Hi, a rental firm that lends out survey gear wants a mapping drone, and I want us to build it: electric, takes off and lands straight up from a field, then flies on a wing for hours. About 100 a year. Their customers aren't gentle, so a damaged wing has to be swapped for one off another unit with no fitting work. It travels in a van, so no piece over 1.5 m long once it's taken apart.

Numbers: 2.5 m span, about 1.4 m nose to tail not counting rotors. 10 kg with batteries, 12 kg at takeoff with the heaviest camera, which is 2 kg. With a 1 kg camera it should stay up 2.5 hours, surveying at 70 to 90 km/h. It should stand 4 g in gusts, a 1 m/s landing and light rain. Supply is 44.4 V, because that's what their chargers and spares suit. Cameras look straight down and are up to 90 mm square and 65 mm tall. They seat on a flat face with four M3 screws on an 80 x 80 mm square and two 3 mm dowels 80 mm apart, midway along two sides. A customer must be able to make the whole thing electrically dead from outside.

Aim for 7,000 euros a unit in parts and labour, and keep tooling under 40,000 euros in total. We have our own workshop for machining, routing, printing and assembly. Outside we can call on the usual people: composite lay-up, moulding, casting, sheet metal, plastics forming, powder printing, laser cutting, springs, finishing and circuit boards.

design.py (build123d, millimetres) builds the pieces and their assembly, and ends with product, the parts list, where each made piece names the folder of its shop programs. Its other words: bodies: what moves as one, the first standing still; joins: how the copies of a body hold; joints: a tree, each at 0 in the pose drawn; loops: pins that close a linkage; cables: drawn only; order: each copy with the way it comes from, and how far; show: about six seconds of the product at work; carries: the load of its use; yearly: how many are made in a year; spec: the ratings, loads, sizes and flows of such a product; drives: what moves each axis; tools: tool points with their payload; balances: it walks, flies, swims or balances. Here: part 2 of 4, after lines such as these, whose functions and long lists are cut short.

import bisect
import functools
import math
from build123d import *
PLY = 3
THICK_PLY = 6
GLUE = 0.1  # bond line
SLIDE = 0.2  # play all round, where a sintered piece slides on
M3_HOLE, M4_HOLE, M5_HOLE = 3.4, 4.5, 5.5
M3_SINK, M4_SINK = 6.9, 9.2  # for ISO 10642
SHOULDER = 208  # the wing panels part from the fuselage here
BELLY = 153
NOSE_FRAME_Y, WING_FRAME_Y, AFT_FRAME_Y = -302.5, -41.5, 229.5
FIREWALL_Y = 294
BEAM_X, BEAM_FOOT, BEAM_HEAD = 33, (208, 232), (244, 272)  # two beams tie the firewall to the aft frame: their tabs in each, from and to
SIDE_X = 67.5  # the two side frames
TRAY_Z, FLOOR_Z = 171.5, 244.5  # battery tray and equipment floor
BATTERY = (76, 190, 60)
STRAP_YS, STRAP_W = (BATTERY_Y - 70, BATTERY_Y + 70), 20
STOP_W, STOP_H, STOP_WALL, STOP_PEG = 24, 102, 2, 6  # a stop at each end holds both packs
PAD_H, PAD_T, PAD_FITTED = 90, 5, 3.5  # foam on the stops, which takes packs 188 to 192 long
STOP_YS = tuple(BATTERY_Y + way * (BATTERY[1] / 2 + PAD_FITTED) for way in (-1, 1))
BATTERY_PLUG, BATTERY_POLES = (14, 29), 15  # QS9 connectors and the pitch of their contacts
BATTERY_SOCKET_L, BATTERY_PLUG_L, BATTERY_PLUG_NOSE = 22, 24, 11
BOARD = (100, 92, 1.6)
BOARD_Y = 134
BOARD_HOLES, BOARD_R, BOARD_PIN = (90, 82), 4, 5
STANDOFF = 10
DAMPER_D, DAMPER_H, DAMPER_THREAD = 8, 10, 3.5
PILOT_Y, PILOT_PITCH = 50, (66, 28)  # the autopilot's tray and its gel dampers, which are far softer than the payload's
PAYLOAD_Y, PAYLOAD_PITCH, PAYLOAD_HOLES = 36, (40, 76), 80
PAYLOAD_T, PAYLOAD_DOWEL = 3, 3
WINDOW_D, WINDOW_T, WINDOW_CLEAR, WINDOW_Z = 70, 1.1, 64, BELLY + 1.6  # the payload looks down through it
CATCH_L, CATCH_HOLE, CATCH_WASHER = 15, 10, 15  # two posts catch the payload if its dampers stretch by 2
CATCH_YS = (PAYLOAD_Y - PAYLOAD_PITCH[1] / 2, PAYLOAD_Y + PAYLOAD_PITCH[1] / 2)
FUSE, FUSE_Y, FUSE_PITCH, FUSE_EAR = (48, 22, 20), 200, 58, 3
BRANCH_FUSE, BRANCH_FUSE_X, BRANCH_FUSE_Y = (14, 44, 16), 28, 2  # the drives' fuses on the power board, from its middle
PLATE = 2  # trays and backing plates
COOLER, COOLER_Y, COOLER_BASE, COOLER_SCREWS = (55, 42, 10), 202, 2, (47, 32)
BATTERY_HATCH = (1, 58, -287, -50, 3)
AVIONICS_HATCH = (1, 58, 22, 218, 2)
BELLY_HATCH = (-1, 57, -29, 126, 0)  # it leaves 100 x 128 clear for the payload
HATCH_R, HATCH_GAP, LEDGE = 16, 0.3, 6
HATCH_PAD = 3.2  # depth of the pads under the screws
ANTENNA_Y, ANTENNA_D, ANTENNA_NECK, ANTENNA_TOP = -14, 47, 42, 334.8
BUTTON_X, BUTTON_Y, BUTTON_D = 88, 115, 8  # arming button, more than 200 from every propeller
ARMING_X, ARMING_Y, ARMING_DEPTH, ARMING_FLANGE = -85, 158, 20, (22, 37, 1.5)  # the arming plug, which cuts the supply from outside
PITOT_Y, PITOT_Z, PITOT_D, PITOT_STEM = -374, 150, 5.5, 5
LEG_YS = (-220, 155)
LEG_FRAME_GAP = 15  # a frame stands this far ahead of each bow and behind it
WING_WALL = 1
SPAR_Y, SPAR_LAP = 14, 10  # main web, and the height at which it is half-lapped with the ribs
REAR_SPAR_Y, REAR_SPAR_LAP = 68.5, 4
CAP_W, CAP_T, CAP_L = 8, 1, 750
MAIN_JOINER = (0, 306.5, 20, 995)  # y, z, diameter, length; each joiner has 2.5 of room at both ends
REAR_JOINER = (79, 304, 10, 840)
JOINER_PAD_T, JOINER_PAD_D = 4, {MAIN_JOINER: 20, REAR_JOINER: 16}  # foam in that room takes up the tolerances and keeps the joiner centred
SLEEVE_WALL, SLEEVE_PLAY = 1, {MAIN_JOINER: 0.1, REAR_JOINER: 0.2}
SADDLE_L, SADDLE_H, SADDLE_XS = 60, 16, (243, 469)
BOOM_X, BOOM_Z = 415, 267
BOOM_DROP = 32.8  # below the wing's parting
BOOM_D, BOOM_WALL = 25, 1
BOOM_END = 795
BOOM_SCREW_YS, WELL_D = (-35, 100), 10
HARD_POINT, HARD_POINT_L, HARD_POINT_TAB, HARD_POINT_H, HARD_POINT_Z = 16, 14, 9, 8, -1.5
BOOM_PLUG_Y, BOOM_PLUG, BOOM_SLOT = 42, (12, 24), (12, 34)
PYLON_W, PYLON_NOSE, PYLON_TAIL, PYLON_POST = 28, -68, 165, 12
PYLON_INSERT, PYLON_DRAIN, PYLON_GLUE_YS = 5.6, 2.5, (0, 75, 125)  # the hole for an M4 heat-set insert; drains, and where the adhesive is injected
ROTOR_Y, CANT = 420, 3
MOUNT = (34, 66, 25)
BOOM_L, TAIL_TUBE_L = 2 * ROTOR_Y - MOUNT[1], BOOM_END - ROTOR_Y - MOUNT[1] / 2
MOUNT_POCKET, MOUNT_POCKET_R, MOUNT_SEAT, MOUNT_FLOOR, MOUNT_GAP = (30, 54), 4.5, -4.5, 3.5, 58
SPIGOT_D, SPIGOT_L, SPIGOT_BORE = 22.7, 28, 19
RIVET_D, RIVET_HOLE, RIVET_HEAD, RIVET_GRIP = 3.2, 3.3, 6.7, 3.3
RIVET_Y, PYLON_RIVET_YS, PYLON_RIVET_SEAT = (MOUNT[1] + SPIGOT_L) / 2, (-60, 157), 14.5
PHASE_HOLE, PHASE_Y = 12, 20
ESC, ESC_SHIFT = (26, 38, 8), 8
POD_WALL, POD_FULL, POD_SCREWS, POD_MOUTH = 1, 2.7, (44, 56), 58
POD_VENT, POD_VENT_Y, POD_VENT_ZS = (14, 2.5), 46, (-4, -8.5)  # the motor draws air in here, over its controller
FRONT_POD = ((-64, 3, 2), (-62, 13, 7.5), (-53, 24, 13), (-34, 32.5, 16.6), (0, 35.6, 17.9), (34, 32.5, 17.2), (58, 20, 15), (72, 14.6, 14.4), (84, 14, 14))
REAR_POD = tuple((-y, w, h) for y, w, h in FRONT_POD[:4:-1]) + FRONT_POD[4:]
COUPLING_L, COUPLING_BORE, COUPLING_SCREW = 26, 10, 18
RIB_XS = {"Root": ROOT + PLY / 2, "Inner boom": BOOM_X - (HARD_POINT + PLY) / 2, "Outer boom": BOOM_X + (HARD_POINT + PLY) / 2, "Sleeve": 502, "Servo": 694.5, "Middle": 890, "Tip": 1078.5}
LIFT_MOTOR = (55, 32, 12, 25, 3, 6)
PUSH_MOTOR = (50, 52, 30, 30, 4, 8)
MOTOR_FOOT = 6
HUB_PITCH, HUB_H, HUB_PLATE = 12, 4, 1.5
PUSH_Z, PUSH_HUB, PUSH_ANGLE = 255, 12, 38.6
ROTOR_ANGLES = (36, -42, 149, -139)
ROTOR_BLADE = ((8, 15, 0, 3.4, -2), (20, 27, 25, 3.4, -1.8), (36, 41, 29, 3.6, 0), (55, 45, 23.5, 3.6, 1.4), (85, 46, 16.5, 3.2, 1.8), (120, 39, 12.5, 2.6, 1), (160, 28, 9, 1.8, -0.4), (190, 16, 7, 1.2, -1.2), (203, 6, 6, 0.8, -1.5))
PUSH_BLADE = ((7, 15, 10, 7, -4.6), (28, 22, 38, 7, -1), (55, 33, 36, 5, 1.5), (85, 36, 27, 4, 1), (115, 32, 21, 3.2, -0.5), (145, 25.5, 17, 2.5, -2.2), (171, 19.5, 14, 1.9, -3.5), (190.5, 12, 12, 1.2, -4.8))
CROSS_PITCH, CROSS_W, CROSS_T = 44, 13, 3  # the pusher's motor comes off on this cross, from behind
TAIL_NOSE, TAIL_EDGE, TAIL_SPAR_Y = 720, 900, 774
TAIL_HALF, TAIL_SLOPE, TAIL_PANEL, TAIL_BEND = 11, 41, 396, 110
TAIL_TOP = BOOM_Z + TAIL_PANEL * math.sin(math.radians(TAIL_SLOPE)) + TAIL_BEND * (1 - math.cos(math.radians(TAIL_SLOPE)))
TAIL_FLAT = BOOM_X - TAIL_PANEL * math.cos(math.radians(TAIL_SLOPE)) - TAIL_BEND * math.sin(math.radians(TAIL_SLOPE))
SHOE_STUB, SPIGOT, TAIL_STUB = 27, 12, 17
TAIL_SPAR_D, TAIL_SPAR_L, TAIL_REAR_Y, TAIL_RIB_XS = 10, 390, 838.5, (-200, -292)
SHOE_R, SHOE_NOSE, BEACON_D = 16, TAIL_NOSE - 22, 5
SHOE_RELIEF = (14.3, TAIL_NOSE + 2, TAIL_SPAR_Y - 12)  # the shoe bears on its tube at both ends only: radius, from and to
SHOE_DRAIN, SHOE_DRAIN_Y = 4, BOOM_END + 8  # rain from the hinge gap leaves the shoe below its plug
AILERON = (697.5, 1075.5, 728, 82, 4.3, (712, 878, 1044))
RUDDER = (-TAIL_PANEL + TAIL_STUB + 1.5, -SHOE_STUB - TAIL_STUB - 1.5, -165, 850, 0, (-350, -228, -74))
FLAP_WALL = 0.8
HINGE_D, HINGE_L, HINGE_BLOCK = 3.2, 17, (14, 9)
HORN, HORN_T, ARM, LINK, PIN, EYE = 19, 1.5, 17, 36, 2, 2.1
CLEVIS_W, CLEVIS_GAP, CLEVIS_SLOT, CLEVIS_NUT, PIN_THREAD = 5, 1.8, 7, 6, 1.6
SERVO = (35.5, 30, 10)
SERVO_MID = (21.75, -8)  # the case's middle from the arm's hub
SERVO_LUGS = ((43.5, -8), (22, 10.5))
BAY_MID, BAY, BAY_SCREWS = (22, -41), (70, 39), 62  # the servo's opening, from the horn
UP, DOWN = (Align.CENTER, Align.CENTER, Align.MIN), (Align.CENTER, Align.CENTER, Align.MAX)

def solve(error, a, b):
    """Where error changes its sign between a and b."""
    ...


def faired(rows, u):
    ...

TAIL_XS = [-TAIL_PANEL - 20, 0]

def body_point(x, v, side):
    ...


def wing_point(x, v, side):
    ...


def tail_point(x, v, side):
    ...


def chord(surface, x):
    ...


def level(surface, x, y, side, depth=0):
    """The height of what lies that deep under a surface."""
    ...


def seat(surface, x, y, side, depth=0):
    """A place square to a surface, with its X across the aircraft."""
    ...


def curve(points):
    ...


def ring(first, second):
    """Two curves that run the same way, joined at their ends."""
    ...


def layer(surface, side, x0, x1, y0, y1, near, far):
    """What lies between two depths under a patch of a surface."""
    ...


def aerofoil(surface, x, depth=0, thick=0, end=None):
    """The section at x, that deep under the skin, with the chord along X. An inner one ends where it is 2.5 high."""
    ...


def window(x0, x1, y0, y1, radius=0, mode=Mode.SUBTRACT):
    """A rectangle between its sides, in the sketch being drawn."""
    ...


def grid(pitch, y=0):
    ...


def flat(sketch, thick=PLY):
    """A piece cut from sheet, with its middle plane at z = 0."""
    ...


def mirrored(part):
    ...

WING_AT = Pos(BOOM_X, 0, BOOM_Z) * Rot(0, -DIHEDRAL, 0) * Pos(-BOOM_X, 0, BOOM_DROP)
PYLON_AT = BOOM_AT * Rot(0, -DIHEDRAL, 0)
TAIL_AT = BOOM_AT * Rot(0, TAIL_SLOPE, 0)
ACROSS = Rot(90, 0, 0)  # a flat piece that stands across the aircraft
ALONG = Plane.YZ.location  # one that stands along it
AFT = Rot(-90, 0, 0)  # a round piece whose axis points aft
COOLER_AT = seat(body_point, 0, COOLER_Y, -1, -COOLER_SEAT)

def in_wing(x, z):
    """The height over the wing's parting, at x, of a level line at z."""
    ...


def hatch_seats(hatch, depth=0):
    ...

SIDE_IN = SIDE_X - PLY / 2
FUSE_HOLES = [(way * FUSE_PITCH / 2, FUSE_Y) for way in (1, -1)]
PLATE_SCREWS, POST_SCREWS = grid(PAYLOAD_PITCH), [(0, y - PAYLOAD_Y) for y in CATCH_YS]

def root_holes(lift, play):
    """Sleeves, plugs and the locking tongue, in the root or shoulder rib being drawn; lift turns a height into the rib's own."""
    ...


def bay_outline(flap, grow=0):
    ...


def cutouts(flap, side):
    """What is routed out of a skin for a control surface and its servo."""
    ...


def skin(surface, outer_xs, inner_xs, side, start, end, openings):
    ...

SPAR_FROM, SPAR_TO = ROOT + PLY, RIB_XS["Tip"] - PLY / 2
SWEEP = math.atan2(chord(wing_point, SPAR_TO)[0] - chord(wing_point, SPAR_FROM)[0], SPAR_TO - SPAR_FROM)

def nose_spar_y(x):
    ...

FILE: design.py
def wing_inside(x, side, *ys):
    """The bond line under a wing skin at x, where it comes nearest to the parting among the ys."""
    return side * min(side * level(wing_point, x, y, side, WING_WALL + GLUE) for y in ys)


@functools.cache
def cap_line(side):
    """The outer face of a straight spar cap: its height at the root, and its slope."""
    heights = [(x, wing_inside(SPAR_FROM + x, side, SPAR_Y - CAP_W / 2, SPAR_Y + CAP_W / 2)) for x in range(0, CAP_L + 1, 50)]
    slope = (heights[-1][1] - heights[0][1]) / CAP_L
    return side * (min(side * (z - slope * x) for x, z in heights) + GLUE / 2), slope


def under_cap(x, side):
    height, slope = cap_line(side)
    return height + slope * (x - SPAR_FROM) - side * CAP_T


def wing_rib(name, joiners=(), windows=(), laps=(1, 1), end=None):
    x = RIB_XS[name]
    with BuildSketch() as rib:
        add(aerofoil(wing_point, x, WING_WALL + GLUE, PLY, end))
        if name == "Root":
            root_holes(lambda z: in_wing(x, z), 0.5)
        if SPAR_FROM < x < SPAR_TO:
            window(-100, nose_spar_y(x + PLY / 2) + PLY / 2, -50, 50)
        for y, z, d, _ in joiners:
            with Locations((y, in_wing(x, z))):
                Circle(d / 2 + SLEEVE_WALL + GLUE, mode=Mode.SUBTRACT)
        if joiners:
            with Locations(*((y, HARD_POINT_Z + HARD_POINT_H / 2) for y in BOOM_SCREW_YS)):
                Rectangle(HARD_POINT_TAB + 2 * GLUE, HARD_POINT_H + 2 * GLUE, mode=Mode.SUBTRACT)
        for y0, y1 in windows:
            window(y0, y1, wing_inside(x, -1, y0, y1) + (7 if joiners else 4), wing_inside(x, 1, y0, y1) - 4, 4)
        if laps[0]:
            window(SPAR_Y - PLY / 2 - GLUE, SPAR_Y + PLY / 2 + GLUE, SPAR_LAP, 50)
            window(SPAR_Y - CAP_W / 2 - GLUE, SPAR_Y + CAP_W / 2 + GLUE, under_cap(x, 1) - GLUE, 50)
            window(SPAR_Y - CAP_W / 2 - GLUE, SPAR_Y + CAP_W / 2 + GLUE, -50, under_cap(x, -1) + GLUE)
        if laps[1]:
            window(REAR_SPAR_Y - PLY / 2 - GLUE, REAR_SPAR_Y + PLY / 2 + GLUE, REAR_SPAR_LAP, 50)
    return flat(rib.sketch)


CABLE_WAY = (23, 61)


def make_root_rib():
    return wing_rib("Root", laps=(0, 0))


def make_inner_boom_rib():
    return wing_rib("Inner boom", [MAIN_JOINER, REAR_JOINER], [CABLE_WAY])


def make_outer_boom_rib():
    return wing_rib("Outer boom", [MAIN_JOINER], [CABLE_WAY])


def make_sleeve_rib():
    return wing_rib("Sleeve", windows=[(-50, -18), CABLE_WAY, (77, 104)])


def make_servo_rib():
    return wing_rib("Servo", windows=[(-42, 4), CABLE_WAY])


def make_middle_rib():
    return wing_rib("Middle", windows=[(-38, 4), CABLE_WAY], laps=(1, 0), end=REAR_SPAR_Y - PLY / 2)


def make_tip_rib():
    return wing_rib("Tip", windows=[(-32, 4), CABLE_WAY], laps=(0, 0))


def spar_web(y, lap, ribs, capped):
    start = SPAR_FROM + CAP_L + 1 if capped else SPAR_FROM
    xs = [start + (SPAR_TO - start) * k / 8 for k in range(9)]
    lower, upper = ([(x, under_cap(x, side) - side * 0.03) for x in (SPAR_FROM, start) if capped] + [(x, wing_inside(x, side, y - PLY / 2, y + PLY / 2)) for x in xs] for side in (-1, 1))
    with BuildSketch() as web:
        Polygon(*lower, *upper[::-1], align=None)
        for name in ribs:
            window(RIB_XS[name] - PLY / 2 - GLUE, RIB_XS[name] + PLY / 2 + GLUE, -50, lap)
    return flat(web.sketch)


def make_main_spar():
    return spar_web(SPAR_Y, SPAR_LAP, ("Inner boom", "Outer boom", "Sleeve", "Servo", "Middle"), True)


def make_rear_spar():
    with BuildPart() as spar:
        add(spar_web(REAR_SPAR_Y, REAR_SPAR_LAP, ("Inner boom", "Outer boom", "Sleeve", "Servo"), False))
        with Locations(*((x, AILERON[4]) for x in AILERON[5])):
            Hole(HINGE_D / 2 + GLUE)
    return spar.part


def make_nose_spar():
    """Backs the seam along the leading edge: it locates both skins, and holds the bead of adhesive between their rims."""
    xs = [SPAR_FROM + GLUE + (SPAR_TO - SPAR_FROM - 2 * GLUE) * k / 8 for k in range(9)]
    lower, upper = ([((x - SPAR_FROM) / math.cos(SWEEP), wing_inside(x, side, nose_spar_y(x) - PLY / 2)) for x in xs] for side in (-1, 1))
    with BuildSketch() as web:
        Polygon(*lower, *upper[::-1], align=None)
    return flat(web.sketch)


def make_sleeve_saddle():
    """Bonded between the main sleeve and the spar's web, which it hands the joiner's load to."""
    with BuildPart() as saddle:
        with BuildSketch(Plane.YZ):
            window(0, SPAR_Y - PLY / 2 - GLUE / 2, -SADDLE_H / 2, SADDLE_H / 2, mode=Mode.ADD)
            Circle(MAIN_JOINER[2] / 2 + SLEEVE_WALL + GLUE, mode=Mode.SUBTRACT)
        extrude(amount=SADDLE_L / 2, both=True)
    return saddle.part


def make_hinge_block():
    """Doubles a rear spar where a hinge is glued in."""
    with BuildSketch() as block:
        RectangleRounded(*HINGE_BLOCK, 2)
        Circle(HINGE_D / 2 + GLUE, mode=Mode.SUBTRACT)
    return flat(block.sketch)


def make_hard_point():
    """Its tabs lie in both boom ribs."""
    with BuildSketch() as block:
        Rectangle(HARD_POINT, HARD_POINT_L)
        Rectangle(HARD_POINT + 2 * PLY, HARD_POINT_TAB)
        Circle(M4_HOLE / 2, mode=Mode.SUBTRACT)
    return flat(block.sketch, HARD_POINT_H)


# ======== Booms


def rivet_seats(at, y):
    """The two rivets at y from a motor mount, each on the tube's outside."""
    return [at * Pos(way * BOOM_D / 2, y, 0) * Rot(0, 90 * way, 0) for way in (1, -1)]


FRONT_MOUNT_AT, REAR_MOUNT_AT = (Pos(BOOM_X, y, BOOM_Z) * Rot(0, -CANT, 0) for y in (-ROTOR_Y, ROTOR_Y))
COUPLING_AT = TAIL_AT * Pos(0, BOOM_END, 0) * AFT
TAIL_TUBE_AT = COUPLING_AT * Pos(0, 0, -TAIL_TUBE_L / 2)
PYLON_RIVETS = [Pos(0, y, -PYLON_RIVET_SEAT) * Rot(180, 0, 0) for y in PYLON_RIVET_YS]
BOOM_RIVETS = [*rivet_seats(PYLON_AT.inverse() * FRONT_MOUNT_AT, RIVET_Y), *rivet_seats(PYLON_AT.inverse() * REAR_MOUNT_AT, -RIVET_Y), *PYLON_RIVETS]
TAIL_RIVETS = rivet_seats(TAIL_TUBE_AT.inverse() * REAR_MOUNT_AT, RIVET_Y)


def make_port_boom_tube():
    with BuildPart() as boom:
        add(tube(BOOM_D, BOOM_D - 2 * BOOM_WALL, BOOM_L).rotate(Axis.X, -90))
        with BuildSketch():
            with Locations((0, BOOM_PLUG_Y)):
                SlotOverall(BOOM_SLOT[1], BOOM_SLOT[0], 90)  # its edges stay clear of the leads
        extrude(amount=BOOM_D, mode=Mode.SUBTRACT)
        with Locations(*BOOM_RIVETS):
            Hole(RIVET_HOLE / 2, 5)
    return boom.part


def make_starboard_boom_tube():
    return mirrored(make_port_boom_tube())


def make_port_tail_tube():
    with BuildPart() as boom:
        add(tube(BOOM_D, BOOM_D - 2 * BOOM_WALL, TAIL_TUBE_L))
        with Locations(Pos(0, 0, TAIL_TUBE_L / 2 - COUPLING_SCREW) * Rot(0, 90, 0)):
            Cylinder(M4_HOLE / 2, BOOM_D, align=UP, mode=Mode.SUBTRACT)
        with Locations(*TAIL_RIVETS):
            Hole(RIVET_HOLE / 2, 5)
    return boom.part


def make_starboard_tail_tube():
    return mirrored(make_port_tail_tube())


def make_tail_coupling():
    with BuildPart() as coupling:
        Cylinder(SPIGOT_D / 2, COUPLING_L, align=DOWN)
        chamfer(coupling.edges().filter_by(GeomType.CIRCLE), 0.5)
        Hole(COUPLING_BORE / 2)
        with Locations(Pos(0, 0, -COUPLING_SCREW) * Rot(0, 90, 0)):
            Cylinder(2, BOOM_D, align=UP, mode=Mode.SUBTRACT)  # M4
    return coupling.part


MOTOR_HOLES = grid((LIFT_MOTOR[3] / math.sqrt(2),) * 2)


def motor_mount(ways):
    """A tray for the speed controller, with the motor under its floor and a spigot for each tube."""
    with BuildPart() as mount:
        Box(*MOUNT)
        with Locations((0, 0, MOUNT_SEAT)):
            Box(MOUNT[0], MOUNT_GAP, MOUNT[2], align=DOWN, mode=Mode.SUBTRACT)
        with BuildSketch(Plane.XY.offset(MOUNT_SEAT + MOUNT_FLOOR)):
            RectangleRounded(*MOUNT_POCKET, MOUNT_POCKET_R)
        extrude(amount=MOUNT[2], mode=Mode.SUBTRACT)
        for way in ways:
            with Locations(Pos(0, way * MOUNT[1] / 2, 0) * Rot(-90 * way, 0, 0)):
                Cylinder(SPIGOT_D / 2, SPIGOT_L, align=UP)
            chamfer(mount.edges().filter_by(GeomType.CIRCLE).group_by(Axis.Y)[-1 if way > 0 else 0], 0.5)
            with Locations(Pos(0, way * (MOUNT_POCKET[1] / 2 - 0.5), 0) * Rot(-90 * way, 0, 0)):
                Cylinder(SPIGOT_BORE / 2, 50, align=UP, mode=Mode.SUBTRACT)
            with Locations(*rivet_seats(Location(), way * RIVET_Y)):
                Hole(RIVET_HOLE / 2, 5)
        with Locations((0, 0, MOUNT_SEAT + MOUNT_FLOOR)):
            with Locations(*MOTOR_HOLES):
                CounterSinkHole(M3_HOLE / 2, M3_SINK / 2, MOUNT_FLOOR + 1, 90)
            with Locations((0, 0), (0, -PHASE_Y)):
                Hole(PHASE_HOLE / 2, MOUNT_FLOOR + 1)
    return mount.part


def make_front_mount():
    return motor_mount([1])


def make_rear_mount():
    return motor_mount([1, -1])


def pod_body(rows, wall):
    """A pod's outside, or with a wall the room inside it, which leaves a collar for each tube."""
    steps = 3 * (len(rows) - 1)
    shut = rows[0][1] < BOOM_D / 2
    wires = []
    for k in range(steps + 1) if not wall else range(1, steps):
        u = k / 3
        (y, w, h), (y1, w1, h1) = faired(rows, u), faired(rows, u + 0.01)
        slope = math.hypot(1, max(abs(w1 - w), abs(h1 - h)) / (y1 - y))
        y, w, h = (y + wall * (1 - 1 / slope), w - wall / slope, h - wall / slope) if shut and y < 0 else (y, w - wall * slope, h - wall * slope)
        full = 2 + (POD_FULL - 2) * min(max((rows[-2][0] - (y if shut else abs(y))) / 38, 0), 1)
        turns = [math.tau * n / 32 for n in range(32)]
        reach = [(abs(math.sin(t)) ** full + abs(math.cos(t)) ** full) ** (-1 / full) for t in turns]
        points = [Vector(w * r * math.sin(t), y, -h * r * math.cos(t)) for t, r in zip(turns, reach)]
        wires.append(Wire([Edge.make_spline(points, periodic=True, parameters=list(range(33)))]))
    return Solid.make_loft(wires)


def pod_shell(rows, side):
    with BuildPart() as room:
        add(pod_body(rows, POD_WALL))
        with Locations(*grid(POD_SCREWS)):
            Cylinder(2.8 if side > 0 else 3.6, 50, mode=Mode.SUBTRACT)
    with BuildPart() as shell:
        add(pod_body(rows, 0))
        add(room.part, mode=Mode.SUBTRACT)
        split(bisect_by=Plane.XY, keep=Keep.TOP if side > 0 else Keep.BOTTOM)
        with Locations(AFT):
            Cylinder(BOOM_D / 2 + GLUE, 200, align=UP if rows is FRONT_POD else Align.CENTER, mode=Mode.SUBTRACT)
        with Locations(*grid(POD_SCREWS)):
            if side > 0:
                Cylinder(0.85, 8, align=UP, mode=Mode.SUBTRACT)
            else:
                Cylinder(1.25, 40, mode=Mode.SUBTRACT)
                with Locations((0, 0, -3)):
                    Cylinder(2.4, 20, align=DOWN, mode=Mode.SUBTRACT)
        if side < 0:
            Cylinder(POD_MOUTH / 2, 50, mode=Mode.SUBTRACT)
            with BuildSketch(Plane.YZ):
                with Locations(*((POD_VENT_Y if rows is FRONT_POD else -POD_VENT_Y, z) for z in POD_VENT_ZS)):
                    SlotOverall(*POD_VENT)
            extrude(amount=50, both=True, mode=Mode.SUBTRACT)
    return shell.part


def make_front_pod_cap():
    return pod_shell(FRONT_POD, 1)


def make_front_pod_pan():
    return pod_shell(FRONT_POD, -1)


def make_rear_pod_cap():
    return pod_shell(REAR_POD, 1)


def make_rear_pod_pan():
    return pod_shell(REAR_POD, -1)


POST_TOP = BOOM_DROP + HARD_POINT_Z
BOOM_PLUG_Z = BOOM_D / 2 + 1


def make_pylon():
    half, (front, rear) = PYLON_W / 2, BOOM_SCREW_YS
    wing = Plane.YZ.offset(-PYLON_W) * Pos(0, BOOM_DROP - 0.15) * aerofoil(wing_point, BOOM_X - half)
    with BuildPart() as pylon:
        with BuildSketch() as plan:
            with BuildLine():
                Spline((half, front), (0.75 * half, PYLON_NOSE + 10), (0, PYLON_NOSE), tangents=((0, -1), (-1, 0)))
                Line((half, front), (half, rear + 10))
                TangentArc((half, rear + 10), (1.2, PYLON_TAIL), tangent=(0, 1))
                Line((1.2, PYLON_TAIL), (0, PYLON_TAIL))
                mirror(about=Plane.YZ)
            make_face()
        extrude(amount=BOOM_DROP - 1.5)
        extrude(wing, amount=2 * PYLON_W, dir=(1, 0, 0), mode=Mode.SUBTRACT)
        with BuildSketch(Plane.XY.offset(5)):
            window(1.4 - half, half - 1.4, front + 9, BOOM_PLUG_Y - 15, 4, Mode.ADD)
            window(1.4 - half, half - 1.4, BOOM_PLUG_Y + 15, rear - 9, 4, Mode.ADD)
            Polygon((11, rear + 9), (9, rear + 32), (2, PYLON_TAIL - 10), (-2, PYLON_TAIL - 10), (-9, rear + 32), (-11, rear + 9), align=None)
        extrude(amount=BOOM_DROP, mode=Mode.SUBTRACT)
        with BuildSketch():
            Polygon((0, PYLON_NOSE - 22), (half - 0.5, PYLON_NOSE - 22), (half + 0.2, PYLON_NOSE - 4), (half + 0.2, PYLON_TAIL + 4), (half - 0.5, PYLON_TAIL + 22), (0, PYLON_TAIL + 22), align=None)
        revolve(axis=Axis.Y)
        with Locations(*((0, y, POST_TOP) for y in BOOM_SCREW_YS)):
            Cylinder(PYLON_POST / 2, POST_TOP, align=DOWN)
            Cylinder(PYLON_INSERT / 2, 10, align=DOWN, mode=Mode.SUBTRACT)
        with Locations(*PYLON_RIVETS):
            Cylinder(RIVET_HEAD / 2 + 0.5, 3, align=DOWN)
            Hole(RIVET_HOLE / 2, 5)
        with Locations(*((0, y, 0) for y in PYLON_GLUE_YS)):
            Cylinder(PYLON_DRAIN / 2, BOOM_D, align=UP, mode=Mode.SUBTRACT)
        for y, x, z in ((BOOM_PLUG_Y - 21, 12, 8), (rear - 15, 12, 8), (rear + 12, 10, 10.5)):  # each pocket drains to both sides
            with Locations(*(Pos(way * x, y, z) * Rot(0, 90 * way, 0) for way in (1, -1))):
                Cylinder(PYLON_DRAIN / 2, 6, align=UP, mode=Mode.SUBTRACT)
        with Locations(AFT):
            Cylinder(BOOM_D / 2 + GLUE, 500, mode=Mode.SUBTRACT)
        with Locations((0, BOOM_PLUG_Y, 0)):
            Box(BOOM_PLUG[0] + 2 * GLUE, BOOM_PLUG[1] + 2 * GLUE, 50, align=UP, mode=Mode.SUBTRACT)
    return pylon.part


# ======== Tail


@functools.cache
def tail_skin(side):
    return skin(tail_point, TAIL_XS, TAIL_XS, side, -TAIL_PANEL + 0.15, -SHOE_STUB - 0.15, cutouts(RUDDER, side))


def make_tail_outer_skin():
    return tail_skin(1)


def make_port_tail_skin():
    return tail_skin(-1)


def make_starboard_tail_skin():
    return mirrored(tail_skin(-1))


def tail_section(x, depth=0, end=None):
    return Plane.YZ.offset(x) * aerofoil(tail_point, 0, depth, 0, end)


TAIL_SPAR_FROM = -BOOM_D / 2 - 2.5
TAIL_REAR_FROM, TAIL_REAR_TO = -TAIL_PANEL + SPIGOT, -SHOE_STUB - SPIGOT


def make_tail_rib():
    with BuildSketch() as rib:
        add(aerofoil(tail_point, 0, WING_WALL + 1.5 * GLUE, 0, TAIL_REAR_Y - PLY / 2))
        with Locations((TAIL_SPAR_Y, 0)):
            Circle(TAIL_SPAR_D / 2 + GLUE, mode=Mode.SUBTRACT)
        with Locations((TAIL_SPAR_Y - 24, 0), (TAIL_SPAR_Y + 26, 0)):
            SlotOverall(28, 9, mode=Mode.SUBTRACT)
    return flat(rib.sketch)


def make_tail_rear_spar():
    half = level(tail_point, 0, TAIL_REAR_Y + PLY / 2, 1, WING_WALL)
    with BuildSketch() as spar:
        window(TAIL_REAR_FROM, TAIL_REAR_TO, -half, half, mode=Mode.ADD)
        with Locations(*((x, 0) for x in RUDDER[5])):
            Circle(HINGE_D / 2 + GLUE, mode=Mode.SUBTRACT)
    return flat(spar.sketch)


def make_tail_shoe():
    """Joins a tail panel to its boom: it pushes over the tube and is screwed to the coupling."""
    bore, (relief, start, end) = BOOM_D / 2 + SLIDE, SHOE_RELIEF
    with BuildPart() as room:
        extrude(tail_section(-SHOE_R - 1, 2.2, 856), amount=SHOE_STUB + SPIGOT, dir=(-1, 0, 0))
        with Locations((0, TAIL_SPAR_Y, 0)):
            Box(200, TAIL_SPAR_D + 4, 50, mode=Mode.SUBTRACT)
    with BuildPart() as shoe:
        with BuildSketch():
            with BuildLine():
                Polyline((1.5, TAIL_EDGE), (0, TAIL_EDGE), (0, SHOE_NOSE), (BOOM_D / 2 + 1.4, SHOE_NOSE))
                TangentArc((SHOE_R, TAIL_NOSE + 15), (BOOM_D / 2 + 1.4, SHOE_NOSE), tangent=(0, -1))
                Line((SHOE_R, TAIL_NOSE + 15), (SHOE_R, BOOM_END + 15))
                TangentArc((SHOE_R, BOOM_END + 15), (1.5, TAIL_EDGE), tangent=(0, 1))
            make_face()
        revolve(axis=Axis.Y)
        extrude(tail_section(-0.5), amount=SHOE_STUB - 0.5, dir=(-1, 0, 0))
        extrude(tail_section(-SHOE_STUB, WING_WALL + 1.5 * GLUE), amount=SPIGOT, dir=(-1, 0, 0))
        add(room.part, mode=Mode.SUBTRACT)
        with BuildSketch():
            Polygon((0, SHOE_NOSE), (bore + 0.4, SHOE_NOSE), (bore, SHOE_NOSE + 1), (bore, start - 2), (relief, start), (relief, end - 4), (bore, end),
                    (bore, BOOM_END), (COUPLING_BORE / 2, BOOM_END), (COUPLING_BORE / 2, BOOM_END + 5), (SHOE_R - 1.5, BOOM_END + 5),
                    (SHOE_R - 2.2, BOOM_END + 35), (SHOE_R - 6, BOOM_END + 65), (4, TAIL_EDGE - 18), (0, TAIL_EDGE - 18), align=None)
        revolve(axis=Axis.Y, mode=Mode.SUBTRACT)
        with Locations(Pos(TAIL_SPAR_FROM, TAIL_SPAR_Y, 0) * Rot(0, -90, 0)):
            Cylinder(TAIL_SPAR_D / 2 + GLUE, 50, align=UP, mode=Mode.SUBTRACT)
        with Locations(Pos(0, BOOM_END + 23, 0) * Rot(0, -90, 0)):
            Cylinder(6, 30, align=UP, mode=Mode.SUBTRACT)  # the servo's lead
        with Locations(*(Pos(0, SHOE_DRAIN_Y, 0) * Rot(0, 90 + way * (90 - TAIL_SLOPE), 0) for way in (-1, 1))):
            Cylinder(SHOE_DRAIN / 2, SHOE_R + 1, align=UP, mode=Mode.SUBTRACT)  # on either boom, one of the two drains points straight down
        with Locations(Pos(SHOE_R - 1, BOOM_END - COUPLING_SCREW, 0) * Rot(0, 90, 0)):
            Cylinder(4.2, 5, align=UP, mode=Mode.SUBTRACT)
            Hole(M4_HOLE / 2, 5)
    return shoe.part


def over_apex(depth, end=None):
    """The tail's section carried over the flat top and round both bends."""
    face = Pos(0, 0, TAIL_TOP) * tail_section(TAIL_FLAT, depth, end)
    with BuildPart() as bend:
        revolve(face, Axis((TAIL_FLAT, 0, TAIL_TOP - TAIL_BEND), (0, 1, 0)), TAIL_SLOPE)
        mirror(about=Plane.YZ)
        extrude(face, amount=2 * TAIL_FLAT, dir=(-1, 0, 0))
    return bend.part


def make_tail_apex():
    end = TAIL_AT * Pos(-TAIL_PANEL - 3, 0, 0)
    with BuildPart() as spigot:
        extrude(tail_section(0, WING_WALL + 1.5 * GLUE), amount=SPIGOT + 3, dir=(1, 0, 0))
        extrude(tail_section(0, WING_WALL / 2), amount=2.5, dir=(1, 0, 0))
        extrude(tail_section(0, 2.2, 856), amount=SPIGOT + 3, dir=(1, 0, 0), mode=Mode.SUBTRACT)
        with BuildSketch(Plane.YZ.offset(SPIGOT + 3)):
            with Locations((TAIL_SPAR_Y, 0)):
                Rectangle(TAIL_SPAR_D + 4, 2 * TAIL_HALF - 3)
        extrude(amount=-SPIGOT - 11)
        with Locations(Pos(TAIL_SPAR_FROM - TAIL_SPAR_L + TAIL_PANEL + 3, TAIL_SPAR_Y, 0) * Rot(0, 90, 0)):
            Cylinder(TAIL_SPAR_D / 2 + GLUE, 50, align=UP, mode=Mode.SUBTRACT)
    with BuildPart() as room:
        add(over_apex(WING_WALL))
        with Locations((0, TAIL_SPAR_Y - TAIL_SPAR_D / 2 - 1, TAIL_TOP)):
            Box(2 * BOOM_X, 1.2, 200, mode=Mode.SUBTRACT)  # spar web
    with BuildPart() as apex:
        add(over_apex(0))
        add(room.part, mode=Mode.SUBTRACT)
        add([spigot.part.moved(end), mirrored(spigot.part.moved(end))])
        with Locations((0, TAIL_SPAR_Y, TAIL_TOP)):
            Cylinder(BEACON_D / 2 + GLUE, 30, align=UP, mode=Mode.SUBTRACT)
    return apex.part


# ======== Control surfaces and their servos: wing and tail share all that isn't shaped to a skin


def flap_section(surface, x, hinge, depth):
    """Behind the hinge it is the aerofoil; its nose is round about the hinge."""
    tail = chord(surface, x)[1]
    if depth:
        tail = solve(lambda y: level(surface, x, y, 1, depth) - level(surface, x, y, -1, depth) - 1.2, hinge, tail)
    upper, lower = ([Vector(x, y := hinge + (tail - hinge) * k / 6, level(surface, x, y, side, depth)) for k in range(7)] for side in (1, -1))
    nose = (upper[0] + lower[0]) / 2 - Vector(0, (upper[0].Z - lower[0].Z) / 2, 0)
    return Wire([curve(upper), Edge.make_line(upper[-1], lower[-1]), curve(lower[::-1]), Edge.make_three_point_arc(lower[0], nose, upper[0])])


def control_surface(surface, flap):
    start, end, horn, y, z, hinges = flap
    with BuildPart() as room:
        add(Solid.make_loft([flap_section(surface, x, y, FLAP_WALL) for x in (start + 1, (start + end) / 2, end - 1)]))
        with Locations(*((x, y - 1, z) for x in (*hinges, horn))):
            Box(8, 2 * HINGE_L + 4, 40, mode=Mode.SUBTRACT)  # solid round the hinges and the horn
    with BuildPart() as control:
        add(Solid.make_loft([flap_section(surface, x, y, 0) for x in (start, (start + end) / 2, end)]))
        add(room.part, mode=Mode.SUBTRACT)
        with Locations(*(Pos(x, y, z) * AFT for x in hinges)):
            Cylinder(HINGE_D / 2 + GLUE, HINGE_L + 0.2, align=UP, mode=Mode.SUBTRACT)
        for x in hinges:
            with BuildSketch(Plane.YZ.offset(x)):
                with Locations((y, z)):
                    Polygon((2.6, -2.4), (2.6, 2.4), (0, 2.4), (-14, 10), (-14, -10), (0, -2.4), align=None)
            extrude(amount=2.5, both=True, mode=Mode.SUBTRACT)
        with Locations((horn, y + 10, z + 1)):
            Box(HORN_T + 2 * GLUE, 12 + 2 * GLUE, 30, align=DOWN, mode=Mode.SUBTRACT)
        with Locations(Pos(0, y + 2, z) * Rot(0, 90, 0)):
            with Locations((0, 0, start), (0, 0, end)):
                Cylinder(3, 5, mode=Mode.SUBTRACT)  # lets the powder out
    return control.part


def make_port_aileron():
    return control_surface(wing_point, AILERON)


def make_starboard_aileron():
    return mirrored(make_port_aileron())


def make_port_ruddervator():
    return control_surface(tail_point, RUDDER)


def make_starboard_ruddervator():
    return mirrored(make_port_ruddervator())


def make_horn():
    with BuildSketch() as horn:
        Polygon((4, 1), (4, -10.5), (-2.2, -HORN + 2), (2.2, -HORN - 2), (16, -8), (16, 1), align=None)
        with Locations((0, -HORN)):
            Circle(3)
            Circle(EYE / 2, mode=Mode.SUBTRACT)
    return flat(horn.sketch, HORN_T)


def horn_at(flap):
    return Pos(*flap[2:5])


def servo_at(flap):
    return horn_at(flap) * Pos(0, -LINK, ARM - HORN)


def bay_layer(surface, flap, near, far):
    x, y = flap[2] + BAY_MID[0], flap[3] + BAY_MID[1]
    return layer(surface, -1, x - BAY[0] / 2 - 6, x + BAY[0] / 2 + 6, y - BAY[1] / 2 - 6, y + BAY[1] / 2 + 6, near, far)


def bay_seats(surface, flap):
    return [seat(surface, flap[2] + BAY_MID[0] + way * BAY_SCREWS / 2, flap[3] + BAY_MID[1], -1) for way in (-1, 1)]


def servo_pocket(grow):
    with BuildSketch() as pocket:
        with Locations(SERVO_MID):
            Rectangle(SERVO[0] + 0.6 + 2 * grow, SERVO[1] + 0.6 + 2 * grow)
        Rectangle(9 + 2 * grow, 24 + 2 * grow)
    return pocket.sketch


def servo_frame(surface, flap):
    roof = Plane(servo_at(flap)).offset(SERVO[2] / 2 + 1.5)
    with BuildPart() as frame:
        add(bay_layer(surface, flap, 0.3, 2.4))
        extrude(bay_outline(flap, 2.5), amount=50, both=True, mode=Mode.INTERSECT)
        with BuildSketch(roof):
            add(servo_pocket(1.3))
            with Locations(*SERVO_LUGS):
                Rectangle(10, 10)
            with Locations(*((BAY_MID[0] + way * (BAY_SCREWS / 2 - 1), BAY_MID[1] + LINK) for way in (-1, 1))):
                Rectangle(9, 7)
        extrude(amount=-22)
        add(bay_layer(surface, flap, -20, WING_WALL + 1.5 * GLUE), mode=Mode.SUBTRACT)
        extrude(roof.offset(-1.2) * servo_pocket(0), amount=-30, mode=Mode.SUBTRACT)
        with Locations(servo_at(flap)):
            with Locations(*((x, y, 1) for x, y in SERVO_LUGS)):
                Box(7.6, 7.6, 30, align=DOWN, mode=Mode.SUBTRACT)
                Cylinder(0.85, 20, mode=Mode.SUBTRACT)
            with Locations((*SERVO_MID, 0)):
                Box(SERVO[0] - 8, SERVO[1] - 8, 30, mode=Mode.SUBTRACT)
            with Locations((SERVO_MID[0] + SERVO[0] / 2, SERVO_MID[1] - 10, 0)):
                Box(8, 5, 7, mode=Mode.SUBTRACT)  # the lead
        with Locations(*bay_seats(surface, flap)):
            Cylinder(0.85, 8, align=DOWN, mode=Mode.SUBTRACT)
    return frame.part


def servo_cover(surface, flap):
    with BuildPart() as cover:
        add(bay_layer(surface, flap, 0, WING_WALL + 1.5 * GLUE))
        extrude(bay_outline(flap, -HATCH_GAP), amount=50, both=True, mode=Mode.INTERSECT)
        with BuildSketch(Plane(servo_at(flap))):
            SlotOverall(22, 4, 90)
        extrude(amount=-30, mode=Mode.SUBTRACT)
        with Locations(*bay_seats(surface, flap)):
            Cylinder(1.25, 6, mode=Mode.SUBTRACT)
    return cover.part


def make_port_wing_servo_frame():
    return servo_frame(wing_point, AILERON)


def make_starboard_wing_servo_frame():
    return mirrored(make_port_wing_servo_frame())


def make_port_tail_servo_frame():
    return servo_frame(tail_point, RUDDER)


def make_starboard_tail_servo_frame():
    return mirrored(make_port_tail_servo_frame())


def make_port_wing_servo_cover():
    return servo_cover(wing_point, AILERON)


def make_starboard_wing_servo_cover():
    return mirrored(make_port_wing_servo_cover())


def make_port_tail_servo_cover():
    return servo_cover(tail_point, RUDDER)


def make_starboard_tail_servo_cover():
    return mirrored(make_port_tail_servo_cover())


# ======== Bought units


def tube(outer, inner, length):
    with BuildPart() as piece:
        Cylinder(outer / 2, length)
        Hole(inner / 2)
    return piece.part


def make_sleeve(joiner, length):
    return tube(joiner[2] + 2 * SLEEVE_WALL, joiner[2] + SLEEVE_PLAY[joiner], length)


def make_joiner(joiner, wall):
    with BuildPart() as rod:
        add(tube(joiner[2], joiner[2] - 2 * wall, joiner[3]))
        chamfer(rod.edges().filter_by(GeomType.CIRCLE).group_by(SortBy.RADIUS)[-1], 0.5)
    return rod.part


def make_joiner_pad(joiner):
    with BuildPart() as pad:
        Cylinder(JOINER_PAD_D[joiner] / 2, JOINER_PAD_T, align=DOWN)
    return pad.part


def make_spar_cap():
    with BuildPart() as strip:
        Box(CAP_L - 0.4, CAP_W, CAP_T)
    return strip.part


def make_motor_base(motor):
    d, height, _, circle, bolt, shaft = motor
    with BuildPart() as base:
        Cylinder(d / 2 - 0.5, MOTOR_FOOT, align=UP)
        with BuildSketch():
            with PolarLocations(d / 2 - 6, 4):
                SlotOverall(13, 7, 90)  # cooling air and leads
        extrude(amount=MOTOR_FOOT, mode=Mode.SUBTRACT)
        Cylinder(shaft * 1.25 + 2, height - 7, align=UP)
        Hole(shaft * 1.25 - 1.5)
        with Locations((0, 0, 0), (0, 0, height - 12)):
            Cylinder(shaft * 1.25, 5, align=UP, mode=Mode.SUBTRACT)  # bearing seats
        with PolarLocations(circle / 2, 4, 45):
            Cylinder(bolt / 2, MOTOR_FOOT, align=UP, mode=Mode.SUBTRACT)
    return base.part


def make_motor_bearing(motor):
    return tube(motor[5] * 2.5, motor[5] + 0.06, 5)


def make_motor_stator(motor):
    d, height, stack, _, _, shaft = motor
    with BuildPart() as stator:
        with Locations((0, 0, (height + 2) / 2)):
            Cylinder(d / 2 - 3.8, stack)
            Cylinder(d / 2 - 5, stack + 4)  # the coils' ends
            Cylinder(shaft * 1.25 + 2, height, mode=Mode.SUBTRACT)
            with PolarLocations(d * 0.4, 12):
                Box(d * 0.26, 1.6, height, mode=Mode.SUBTRACT)
    return stator.part

def make_motor_bell(motor):
    d, height, stack, _, _, shaft = motor
    with BuildPart() as bell:
        with Locations((0, 0, height)):
            Cylinder(d / 2, height - MOTOR_FOOT - 0.5, align=DOWN)
        chamfer(bell.edges().group_by(Axis.Z)[-1], 1)
        Cylinder(d / 2 - 1.5, height - 2.5, align=UP, mode=Mode.SUBTRACT)
        with Locations((0, 0, (height + 2) / 2)):
            with PolarLocations(d / 2 - 2.2, 14):
                Box(2.2, 7.5, stack)  # magnets
        with Locations((0, 0, height)):
            with PolarLocations(d * 0.33, 6, 30):
                Cylinder(d * 0.09, 6, mode=Mode.SUBTRACT)
            Cylinder(10, 6.5, align=DOWN)
            Cylinder(shaft / 2, height - 0.5, align=DOWN)
            if motor is LIFT_MOTOR:  # pilot of 4 and 2 x M3 at 12
                Cylinder(2, HUB_H, align=UP)
                with GridLocations(0, HUB_PITCH, 1, 2):
                    Hole(1.5, 6)
            else:
                Cylinder(shaft / 2, PUSH_HUB + 13, align=UP)  # M8
    return bell.part


def blade(rows, hand):
    """One blade along X. Its thrust is toward -Z, and with hand = 1 its leading edge faces +Y."""
    wires = []
    for k in range(2 * len(rows) - 1):
        r, width, angle, thick, high = faired(rows, k / 2)
        c, s = math.cos(math.radians(angle)), math.sin(math.radians(angle))
        sides = []
        for side in (1, -1):
            shares = [(n / 8) ** 2 for n in range(9)]
            heights = [side * (1.3 * thick * math.sqrt(t) * (1 - t) + 0.15 * t) + 0.1 * width * t * (1 - t) * min(angle / 15, 1) for t in shares]
            sides.append([Vector(r, hand * (0.42 * width * c - t * width * c - h * s), -high + t * width * s - h * c) for t, h in zip(shares, heights)])
        wires.append(ring(*sides))
    return Solid.make_loft(wires)


def propeller(rows, hand, hub_d, hub_h, bore):
    with BuildPart() as prop:
        Cylinder(hub_d / 2, hub_h, rotation=(0, 0, 90), align=UP)
        with PolarLocations(0, 2):
            add(blade(rows, hand))
        Hole(bore / 2 + 0.03)
    return prop.part


def make_rotor(hand):
    with BuildPart() as rotor:
        add(propeller(ROTOR_BLADE, hand, 23, HUB_H, 4))
        with GridLocations(0, HUB_PITCH, 1, 2):
            Hole(1.6)
    return rotor.part


def make_rotor_plate():
    with BuildPart() as plate:
        with BuildSketch():
            Circle(10)
            with GridLocations(0, HUB_PITCH, 1, 2):
                Circle(1.6, mode=Mode.SUBTRACT)
        extrude(amount=HUB_PLATE)
    return plate.part


def make_pusher():
    return propeller(PUSH_BLADE, 1, 28, PUSH_HUB, PUSH_MOTOR[5])


def housing(size, radius=2, ports=()):
    """A cased module standing on z = 0, with its sockets sunk into the top: x, y, width, depth."""
    with BuildPart() as case:
        Box(*size, align=UP)
        fillet(case.edges().filter_by(Axis.Z), radius)
        chamfer(case.edges().group_by(Axis.Z)[-1], 0.6)
        for x, y, width, depth in ports:
            with Locations((x, y, size[2])):
                Box(width, depth, 2, align=DOWN, mode=Mode.SUBTRACT)
    return case.part


def make_speed_controller():
    return housing(ESC, ports=[(x, 0, 1.6, ESC[1] - 8) for x in range(-9, 10, 3)])


PILOT = (54, 38, 16)
PILOT_PORTS = [(x, y) for y in (-12, 12) for x in (-20, -10, 0, 10, 20)]
RADIO, RECEIVER, AIRSPEED, COMPASS = (32, 56, 11), (18, 30, 6), (18, 22, 10), (34, 34, 12)


def make_autopilot():
    return housing(PILOT, 3, [(x, y, 8, 4.5) for x, y in PILOT_PORTS])


def make_antenna():
    with BuildPart() as antenna:
        Cylinder(ANTENNA_D / 2, 1.8, align=DOWN)
        chamfer(antenna.edges().group_by(Axis.Z)[-1], 1)
        Cylinder(ANTENNA_NECK / 2, 13, align=DOWN)
    return antenna.part


def make_button():
    with BuildPart() as button:
        Cylinder(BUTTON_D / 2, 14, align=DOWN)
        Cylinder(BUTTON_D / 2 + 2.5, 1.2, align=UP)
        Cylinder(BUTTON_D / 2 - 1, 2.5, align=UP)
    return button.part


def make_beacon():
    with BuildPart() as lamp:
        Cylinder(BEACON_D / 2, 8, align=DOWN)
        fillet(lamp.edges().group_by(Axis.Z)[-1], 2)
    return lamp.part


PITOT_L, PITOT_RISE = 60, 20


def make_pitot():
    with BuildPart() as probe:
        with Locations(Pos(0, 6, 0) * ACROSS):
            Cylinder(PITOT_D / 2, PITOT_L, align=UP)
        fillet(probe.edges().filter_by(GeomType.CIRCLE), 1.5)
        with Locations(Pos(0, 6 - PITOT_L, 0) * ACROSS):
            Hole(1, 20)
        Cylinder(PITOT_STEM / 2, PITOT_RISE, rotation=(0, 0, 90), align=UP)
        with Locations((0, 0, BELLY - PITOT_Z - GLUE / 2)):
            Cylinder(6, 1, align=DOWN)
    return probe.part


def make_battery():
    with BuildPart() as pack:
        Box(*BATTERY, align=UP)
        fillet(pack.edges().filter_by(Axis.Y), 4)
    return pack.part


def make_battery_pad():
    with BuildPart() as pad:
        Box(STOP_W, PAD_T, PAD_H, align=(Align.CENTER, Align.MAX, Align.MIN))
    return pad.part


def make_window():
    with BuildPart() as glass:
        Cylinder(WINDOW_D / 2, WINDOW_T, align=UP)
    return glass.part


def make_fuse_holder():
    with BuildPart() as holder:
        add(housing(FUSE, 4))
        with BuildSketch():
            SlotOverall(FUSE_PITCH + 8, 8)
        extrude(amount=FUSE_EAR)
        with GridLocations(FUSE_PITCH, 0, 2, 1):
            Hole(M3_HOLE / 2)
    return holder.part


def make_strap():
    height = 2 * BATTERY[2] + PLY
    with BuildPart() as strap:
        with BuildSketch(Plane.XZ):
            with Locations((0, height / 2)):
                RectangleRounded(BATTERY[0] + 2, height + 2, 1.5)
                RectangleRounded(BATTERY[0], height, 0.5, mode=Mode.SUBTRACT)
        extrude(amount=STRAP_W / 2, both=True)
    return strap.part


def make_socket(size, length, depth, plug=None):
    """A keyed socket with its mouth at z = 0 and its body below."""
    with BuildPart() as socket:
        Box(*size, length, align=DOWN)
        with BuildSketch():
            Rectangle(*(side - 2.6 for side in plug or size))
        extrude(amount=-depth, mode=Mode.SUBTRACT)
    return socket.part


def make_plug(size, length, nose, play=0.4):
    """Its plug: the body above z = 0, the nose below."""
    with BuildPart() as plug:
        Box(*size, length, align=UP)
        Box(*(side - 2.6 - play for side in size), nose, align=DOWN)
        chamfer(plug.edges().group_by(Axis.Z)[0], 0.5)
    return plug.part


def make_arming_socket():
    with BuildPart() as socket:
        add(make_socket(BATTERY_PLUG, ARMING_DEPTH, BATTERY_PLUG_NOSE + 1))
        with BuildSketch():
            RectangleRounded(*ARMING_FLANGE[:2], 4)
            Rectangle(*(side - 2.6 for side in BATTERY_PLUG), mode=Mode.SUBTRACT)
        extrude(amount=-ARMING_FLANGE[2])
    return socket.part


def make_arming_plug():
    with BuildPart() as plug:
        add(make_plug(BATTERY_PLUG, 4, BATTERY_PLUG_NOSE, -0.04))
        with Locations((0, 0, 4)):
            add(housing((*ARMING_FLANGE[:2], 3), 6))  # a cap to pull it by
    return plug.part


def make_tail_socket():
    with BuildPart() as socket:
        Cylinder(COUPLING_BORE / 2 - 0.05, 12, align=DOWN)
        Hole(3.6, 6)
    return socket.part


def make_tail_plug():
    with BuildPart() as plug:
        Cylinder(COUPLING_BORE / 2 - 0.05, 8, align=UP)
        Cylinder(3.45, 5.5, align=DOWN)
    return plug.part


def make_damper():
    with BuildPart() as damper:
        Cylinder(DAMPER_D / 2, DAMPER_H, align=UP)
        with Locations((0, 0, DAMPER_H / 2)):
            Torus(DAMPER_D / 2 + 1.2, 2, mode=Mode.SUBTRACT)
        with Locations((0, 0, 0), (0, 0, DAMPER_H)):
            Cylinder(1.5, 2 * DAMPER_THREAD, mode=Mode.SUBTRACT)
    return damper.part


def make_servo_case():
    with BuildPart() as case:
        with Locations((*SERVO_MID, 0)):
            Box(*SERVO)
        fillet(case.edges().filter_by(Axis.X), 1.2)
        with Locations(*SERVO_LUGS):
            Box(7, 7, 2)
            Hole(1.2)
        with Locations(Pos(SERVO_MID[0] + SERVO[0] / 2, SERVO_LUGS[0][1], 0)):
            Box(2, 7, 2)
        with Locations(Rot(0, 90, 0)):
            Cylinder(2.55, 8, align=UP, mode=Mode.SUBTRACT)
    return case.part


def make_servo_arm():
    with BuildPart() as output:
        with BuildSketch(Plane.YZ):
            Circle(3.6)
            Polygon((-3.4, -1), (-2, -ARM), (2, -ARM), (3.4, -1), align=None)
            with Locations((0, -ARM)):
                Circle(2)
                Circle(EYE / 2, mode=Mode.SUBTRACT)
        extrude(amount=HORN_T / 2, both=True)
        with Locations(Rot(0, 90, 0)):
            Cylinder(2.5, 7.9, align=UP)
            Cylinder(2, 2.2, align=DOWN)  # the arm's screw
    return output.part


def make_clevis():
    with BuildPart() as clevis:
        with BuildSketch(Plane.YZ):
            with Locations((3, 0)):
                SlotOverall(10.4, 4.4)
            Circle(PIN_THREAD / 2, mode=Mode.SUBTRACT)
        extrude(amount=CLEVIS_W / 2, both=True)
        with Locations(Rot(0, 90, 0)):
            Cylinder(PIN / 2 + 0.02, CLEVIS_W, align=UP, mode=Mode.SUBTRACT)
        with Locations(Pos(0, CLEVIS_SLOT, 0) * AFT):
            Cylinder(2, CLEVIS_NUT, align=UP)
            Cylinder(1, CLEVIS_NUT, align=UP, mode=Mode.SUBTRACT)  # M2
            Box(CLEVIS_GAP, 6, 12, align=DOWN, mode=Mode.SUBTRACT)
    return clevis.part


def make_clevis_pin():
    """Its shoulder tightens on the far cheek, so the horn stays free."""
    with BuildPart() as pin:
        Cylinder(PIN_THREAD / 2, CLEVIS_W, align=DOWN)
        chamfer(pin.edges().group_by(Axis.Z)[0], 0.2)
        Cylinder(PIN / 2, (CLEVIS_W + CLEVIS_GAP) / 2, align=DOWN)
        Cylinder(1.6, 0.8, align=UP)
        with Locations((0, 0, 0.8)):
            Box(4, 0.4, 0.8, mode=Mode.SUBTRACT)
    return pin.part


def make_hinge_leaf(moving):
    with BuildPart() as leaf:
        with Locations(Rot(-90 if moving else 90, 0, 0) * Pos(0, 0, 2.3)):
            Cylinder(HINGE_D / 2, HINGE_L - 2.3, align=UP)
        with BuildSketch(Plane.YZ):
            Circle(2)
            with Locations((1.6 if moving else -1.6, 0)):
                Rectangle(3.2, 2)
        extrude(amount=0.7 if moving else 2, both=True)
        with Locations(Rot(0, 90, 0)):
            Cylinder(0.55 if moving else 2.2, 1.6, mode=Mode.SUBTRACT)
            if not moving:
                Cylinder(0.5, 4)
    return leaf.part


# ======== Standard parts

HEADS = {"cap": (1.8, 1), "button": (1.9, 0.55), "pan": (1.9, 0.8)}  # diameter and height, in shank diameters


def make_screw(kind, d, length):
    with BuildPart() as screw:
        Cylinder(d / 2, length, align=DOWN)
        chamfer(screw.edges().group_by(Axis.Z)[0], 0.12 * d)
        if kind == "sunk":
            Cone(d / 2, 1.12 * d, 0.62 * d, align=DOWN)
            top = 0
        else:
            wide, top = (d * share for share in HEADS[kind])
            Cylinder(wide / 2, top, align=UP)
            fillet(screw.edges().group_by(Axis.Z)[-1], top * (0.1 if kind == "cap" else 0.7))
        with BuildSketch(Plane.XY.offset(top)):
            if kind == "pan":
                Rectangle(d, d / 4)
                Rectangle(d / 4, d)
            else:
                RegularPolygon(d * (0.4 if kind == "cap" else 0.32), 6, major_radius=False)
        extrude(amount=-0.4 * d, mode=Mode.SUBTRACT)
    return screw.part


def make_bush(outer, inner, length, align=UP):
    """Inserts, washers and spacers."""
    with BuildPart() as bush:
        Cylinder(outer / 2, length, align=align)
        Hole(inner / 2)
    return bush.part


def make_clinch_nut(d, shank, body):
    with BuildPart() as nut:
        Cylinder(body / 2, d / 2, align=UP)
        Cylinder(shank / 2, 0.9, align=DOWN)
        Hole(d / 2)
    return nut.part


def make_rivet():
    """A blind rivet as set, with what is left of its mandrel."""
    with BuildPart() as rivet:
        with BuildSketch(Plane.XZ):
            Polygon((0, 0.4), (1, 0.4), (1, 1.3), (2.2, 1.05), (RIVET_HEAD / 2, 0.45), (RIVET_HEAD / 2, 0), (RIVET_D / 2, 0), (RIVET_D / 2, -RIVET_GRIP),
                    (2.3, -RIVET_GRIP - 0.3), (2.3, -RIVET_GRIP - 1.5), (1.5, -RIVET_GRIP - 3.2), (0, -RIVET_GRIP - 3.8), align=None)
        revolve(axis=Axis.Z)
    return rivet.part


def make_o_ring(bore, cord):
    with BuildPart() as o_ring:
        Torus((bore + cord) / 2, cord / 2)
    return o_ring.part


def make_nut(d, flats, height, collar=0):
    with BuildPart() as nut:
        with BuildSketch():
            RegularPolygon(flats / 2, 6, major_radius=False)
        extrude(amount=height)
        if collar:
            Cylinder(0.47 * flats, collar, align=UP)
        Hole(d / 2)
    return nut.part


def make_pushrod():
    with BuildPart() as rod:
        Cylinder(1, LINK - 2 * CLEVIS_SLOT, align=DOWN)
    return rod.part


# ======== Where each copy stands: port side first, and on a side the wing or the front first


def opposite(place, axis="X"):
    """The mirror image of a place, for a piece that is symmetric, or mirrored, along its own axis."""
    plane = Plane(place)
    origin, x, z = (Vector(-v.X, v.Y, v.Z) for v in (plane.origin, plane.x_dir, plane.z_dir))
    return Plane(origin, -x if axis == "X" else x, -z if axis == "Z" else z).location


def pairs(*places, axis="X"):
    return [*places, *(opposite(place, axis) for place in places)]


def handed(name, place):
    return {f"Port {name}": [place], f"Starboard {name}": [opposite(place)]}


HOME, OVER, OUTBOARD = Location(), Rot(180, 0, 0), Plane.YZ.location
HATCHES = (BATTERY_HATCH, AVIONICS_HATCH, BELLY_HATCH)
FLOOR_TOP, FLOOR_BOTTOM, TRAY_TOP = FLOOR_Z + PLY / 2, FLOOR_Z - PLY / 2, TRAY_Z + PLY / 2
BOARD_TOP = FLOOR_TOP + STANDOFF + BOARD[2]
PILOT_Z, PAYLOAD_Z = FLOOR_TOP + DAMPER_H + PLATE, FLOOR_BOTTOM - DAMPER_H - PAYLOAD_T
PAYLOAD_TOP = PAYLOAD_Z + PAYLOAD_T
BOARD_AT = Pos(0, BOARD_Y, FLOOR_TOP + STANDOFF) * Rot(0, 0, 180)
STOPS = [Pos(0, STOP_YS[0], TRAY_TOP) * Rot(0, 0, 180), Pos(0, STOP_YS[1], TRAY_TOP)]
PAYLOAD_SOCKET_Y = LEG_YS[1] - LEG_FRAME_GAP - PLY / 2
SOCKET_L, PLUG_L, PLUG_NOSE = 13, 10, 6
WING_PLUG_X = SHOULDER + 0.7
MAIN_SLEEVE_L, REAR_SLEEVE_L = 291, 209
RADIO_AT, RECEIVER_AT = Pos(-SIDE_IN, -163, 205) * Rot(0, 90, 0), Pos(52, PILOT_Y, FLOOR_TOP)
AIRSPEED_AT, COMPASS_AT = Pos(-50, -215, TRAY_TOP), Pos(0, -347, TRAY_TOP)
BUTTON_AT = seat(body_point, BUTTON_X, BUTTON_Y, 1, -GLUE / 2)
ARMING_AT = seat(body_point, ARMING_X, ARMING_Y, 1, -ARMING_FLANGE[2] - 2 * GLUE)
BEACON_AT = Pos(0, TAIL_SPAR_Y, TAIL_TOP + TAIL_HALF + 3.5)

MOUNTS = pairs(FRONT_MOUNT_AT, REAR_MOUNT_AT * Rot(0, 0, 180))
MOTORS = [at * Pos(0, 0, MOUNT_SEAT) * OVER for at in MOUNTS]
BELLS = [at * Rot(0, 0, -angle) for at, angle in zip(MOTORS, ROTOR_ANGLES)]
HUBS = [at * Pos(0, 0, LIFT_MOTOR[1]) for at in BELLS]
ESC_AT = Pos(0, ESC_SHIFT, MOUNT_SEAT + MOUNT_FLOOR)
PUSH_AT = Pos(0, FIREWALL_Y + THICK_PLY / 2 + CROSS_T, PUSH_Z) * AFT
INSIDE_FIREWALL = PUSH_AT * Pos(0, 0, -CROSS_T - THICK_PLY) * OVER
PUSH_BELL = PUSH_AT * Rot(0, 0, -PUSH_ANGLE)
AFT_ESC_AT = COOLER_AT * OVER * Rot(0, 0, 90)

CONTROLS = ((WING_AT, wing_point, AILERON), (TAIL_AT, tail_point, RUDDER))
HORNS = [at * horn_at(flap) for at, _, flap in CONTROLS]
SERVOS = [at * servo_at(flap) for at, _, flap in CONTROLS]
HINGES = pairs(*(at * Pos(x, *flap[3:5]) for at, _, flap in CONTROLS for x in flap[5]))
HINGE_BLOCKS = pairs(*(at * Pos(x, y - PLY, flap[4]) * ACROSS for (at, _, flap), y in zip(CONTROLS, (REAR_SPAR_Y, TAIL_REAR_Y)) for x in flap[5]))
EYES = [at * Pos(0, y, -HORN) * Rot(0, 0, turn) for at in HORNS for y, turn in ((-LINK, 0), (0, 180))]


def pad_at(joiner, rib):
    x = RIB_XS[rib] - PLY / 2
    return WING_AT * Pos(x, joiner[0], in_wing(x, joiner[1])) * OUTBOARD


def cap_at(side):
    height, slope = cap_line(side)
    return WING_AT * Pos(SPAR_FROM, SPAR_Y, height - side * CAP_T / 2) * Rot(0, -math.degrees(math.atan(slope)), 0) * Pos(CAP_L / 2, 0, 0)


PLACES = {
    "Hull": [HOME],
    "Deck": [HOME],
    "Battery hatch": [HOME],
    "Avionics hatch": [HOME],
    "Belly cover": [HOME],
    "Window": [Pos(0, PAYLOAD_Y, WINDOW_Z)],
    "Battery hatch frame": [HOME],
    "Avionics hatch frame": [HOME],
    "Belly frame": [HOME],
    "Battery hatch gasket": [HOME],
    "Avionics hatch gasket": [HOME],
    "Hatch insert": [at for hatch in HATCHES for at in hatch_seats(hatch, HATCH_PAD)],
    "Hatch screw": [at for hatch in HATCHES for at in hatch_seats(hatch, GLUE)],
    "Nose frame": [Pos(0, NOSE_FRAME_Y, 0) * ACROSS],
    "Wing frame": [Pos(0, WING_FRAME_Y, 0) * ACROSS],
    "Front leg frame": [Pos(0, LEG_YS[0] + way * LEG_FRAME_GAP, 0) * ACROSS for way in (-1, 1)],
    "Rear leg frame": [Pos(0, LEG_YS[1] + way * LEG_FRAME_GAP, 0) * ACROSS for way in (-1, 1)],
    "Aft frame": [Pos(0, AFT_FRAME_Y, 0) * ACROSS],
    "Firewall": [Pos(0, FIREWALL_Y, 0) * ACROSS],
    "Motor beam": pairs(Pos(BEAM_X, 0, 0) * ALONG, axis="Z"),
    "Cooler seat": [HOME],
    "Cooler": [COOLER_AT],
    "Cooler screw": [COOLER_AT * Pos(x, y, COOLER_BASE) for x, y in grid(COOLER_SCREWS)],
    "Side frame": pairs(Pos(SIDE_X, 0, 0) * ALONG, axis="Z"),
    "Battery tray": [Pos(0, 0, TRAY_Z)],
    "Front battery stop": STOPS[:1],
    "Rear battery stop": STOPS[1:],
    "Battery pad": [at * Pos(0, 0, STOP_H - PAD_H - 4) for at in STOPS],
    "Equipment floor": [Pos(0, 0, FLOOR_Z)],
    "Autopilot tray": [Pos(0, PILOT_Y, PILOT_Z - PLATE / 2)],
    "Payload plate": [Pos(0, PAYLOAD_Y, PAYLOAD_Z + PAYLOAD_T / 2)],
    "Payload nut": [Pos(x, y, PAYLOAD_TOP) for x, y in grid((PAYLOAD_HOLES, PAYLOAD_HOLES), PAYLOAD_Y)],
    "Catch post": [Pos(0, y, PAYLOAD_TOP) for y in CATCH_YS],
    "Catch washer": [Pos(0, y, PAYLOAD_TOP + CATCH_L) for y in CATCH_YS],
    "Damper": [Pos(x, y, FLOOR_BOTTOM - DAMPER_H) for x, y in grid(PAYLOAD_PITCH, PAYLOAD_Y)],
    "Gel damper": [Pos(x, y, FLOOR_TOP) for x, y in grid(PILOT_PITCH, PILOT_Y)],
    "Standoff": [Pos(x, y, FLOOR_TOP) for x, y in grid(BOARD_HOLES, BOARD_Y)],
    "Tray screw": [
        *(Pos(x, y, FLOOR_BOTTOM) * OVER for x, y in grid(PILOT_PITCH, PILOT_Y) + grid(BOARD_HOLES, BOARD_Y)),
        *(Pos(x, y, FLOOR_TOP) for x, y in grid(PAYLOAD_PITCH, PAYLOAD_Y)),
        *(Pos(x, y, BOARD_TOP) for x, y in grid(BOARD_HOLES, BOARD_Y)),
        *(Pos(0, y, PAYLOAD_TOP + CATCH_L + 1) for y in CATCH_YS),
    ],
    "Damper screw": [Pos(x, y, PILOT_Z) for x, y in grid(PILOT_PITCH, PILOT_Y)],
    "Plate screw": [Pos(x, PAYLOAD_Y + y, PAYLOAD_Z + GLUE) * OVER for x, y in PLATE_SCREWS],
    "Post screw": [Pos(x, PAYLOAD_Y + y, PAYLOAD_Z + GLUE) * OVER for x, y in POST_SCREWS],
    "Fuse holder": [Pos(0, FUSE_Y, FLOOR_TOP)],
    "Holder screw": [Pos(x, y, FLOOR_TOP + FUSE_EAR) for x, y in FUSE_HOLES],
    "Holder nut": [Pos(x, y, FLOOR_BOTTOM) * OVER for x, y in FUSE_HOLES],
    "Power board": [BOARD_AT],
    "Boom fuse": [BOARD_AT * Pos(way * BRANCH_FUSE_X, BRANCH_FUSE_Y, BOARD[2]) for way in (-1, 1)],
    "Pusher fuse": [BOARD_AT * Pos(0, BRANCH_FUSE_Y, BOARD[2])],
    "Autopilot": [Pos(0, PILOT_Y, PILOT_Z)],
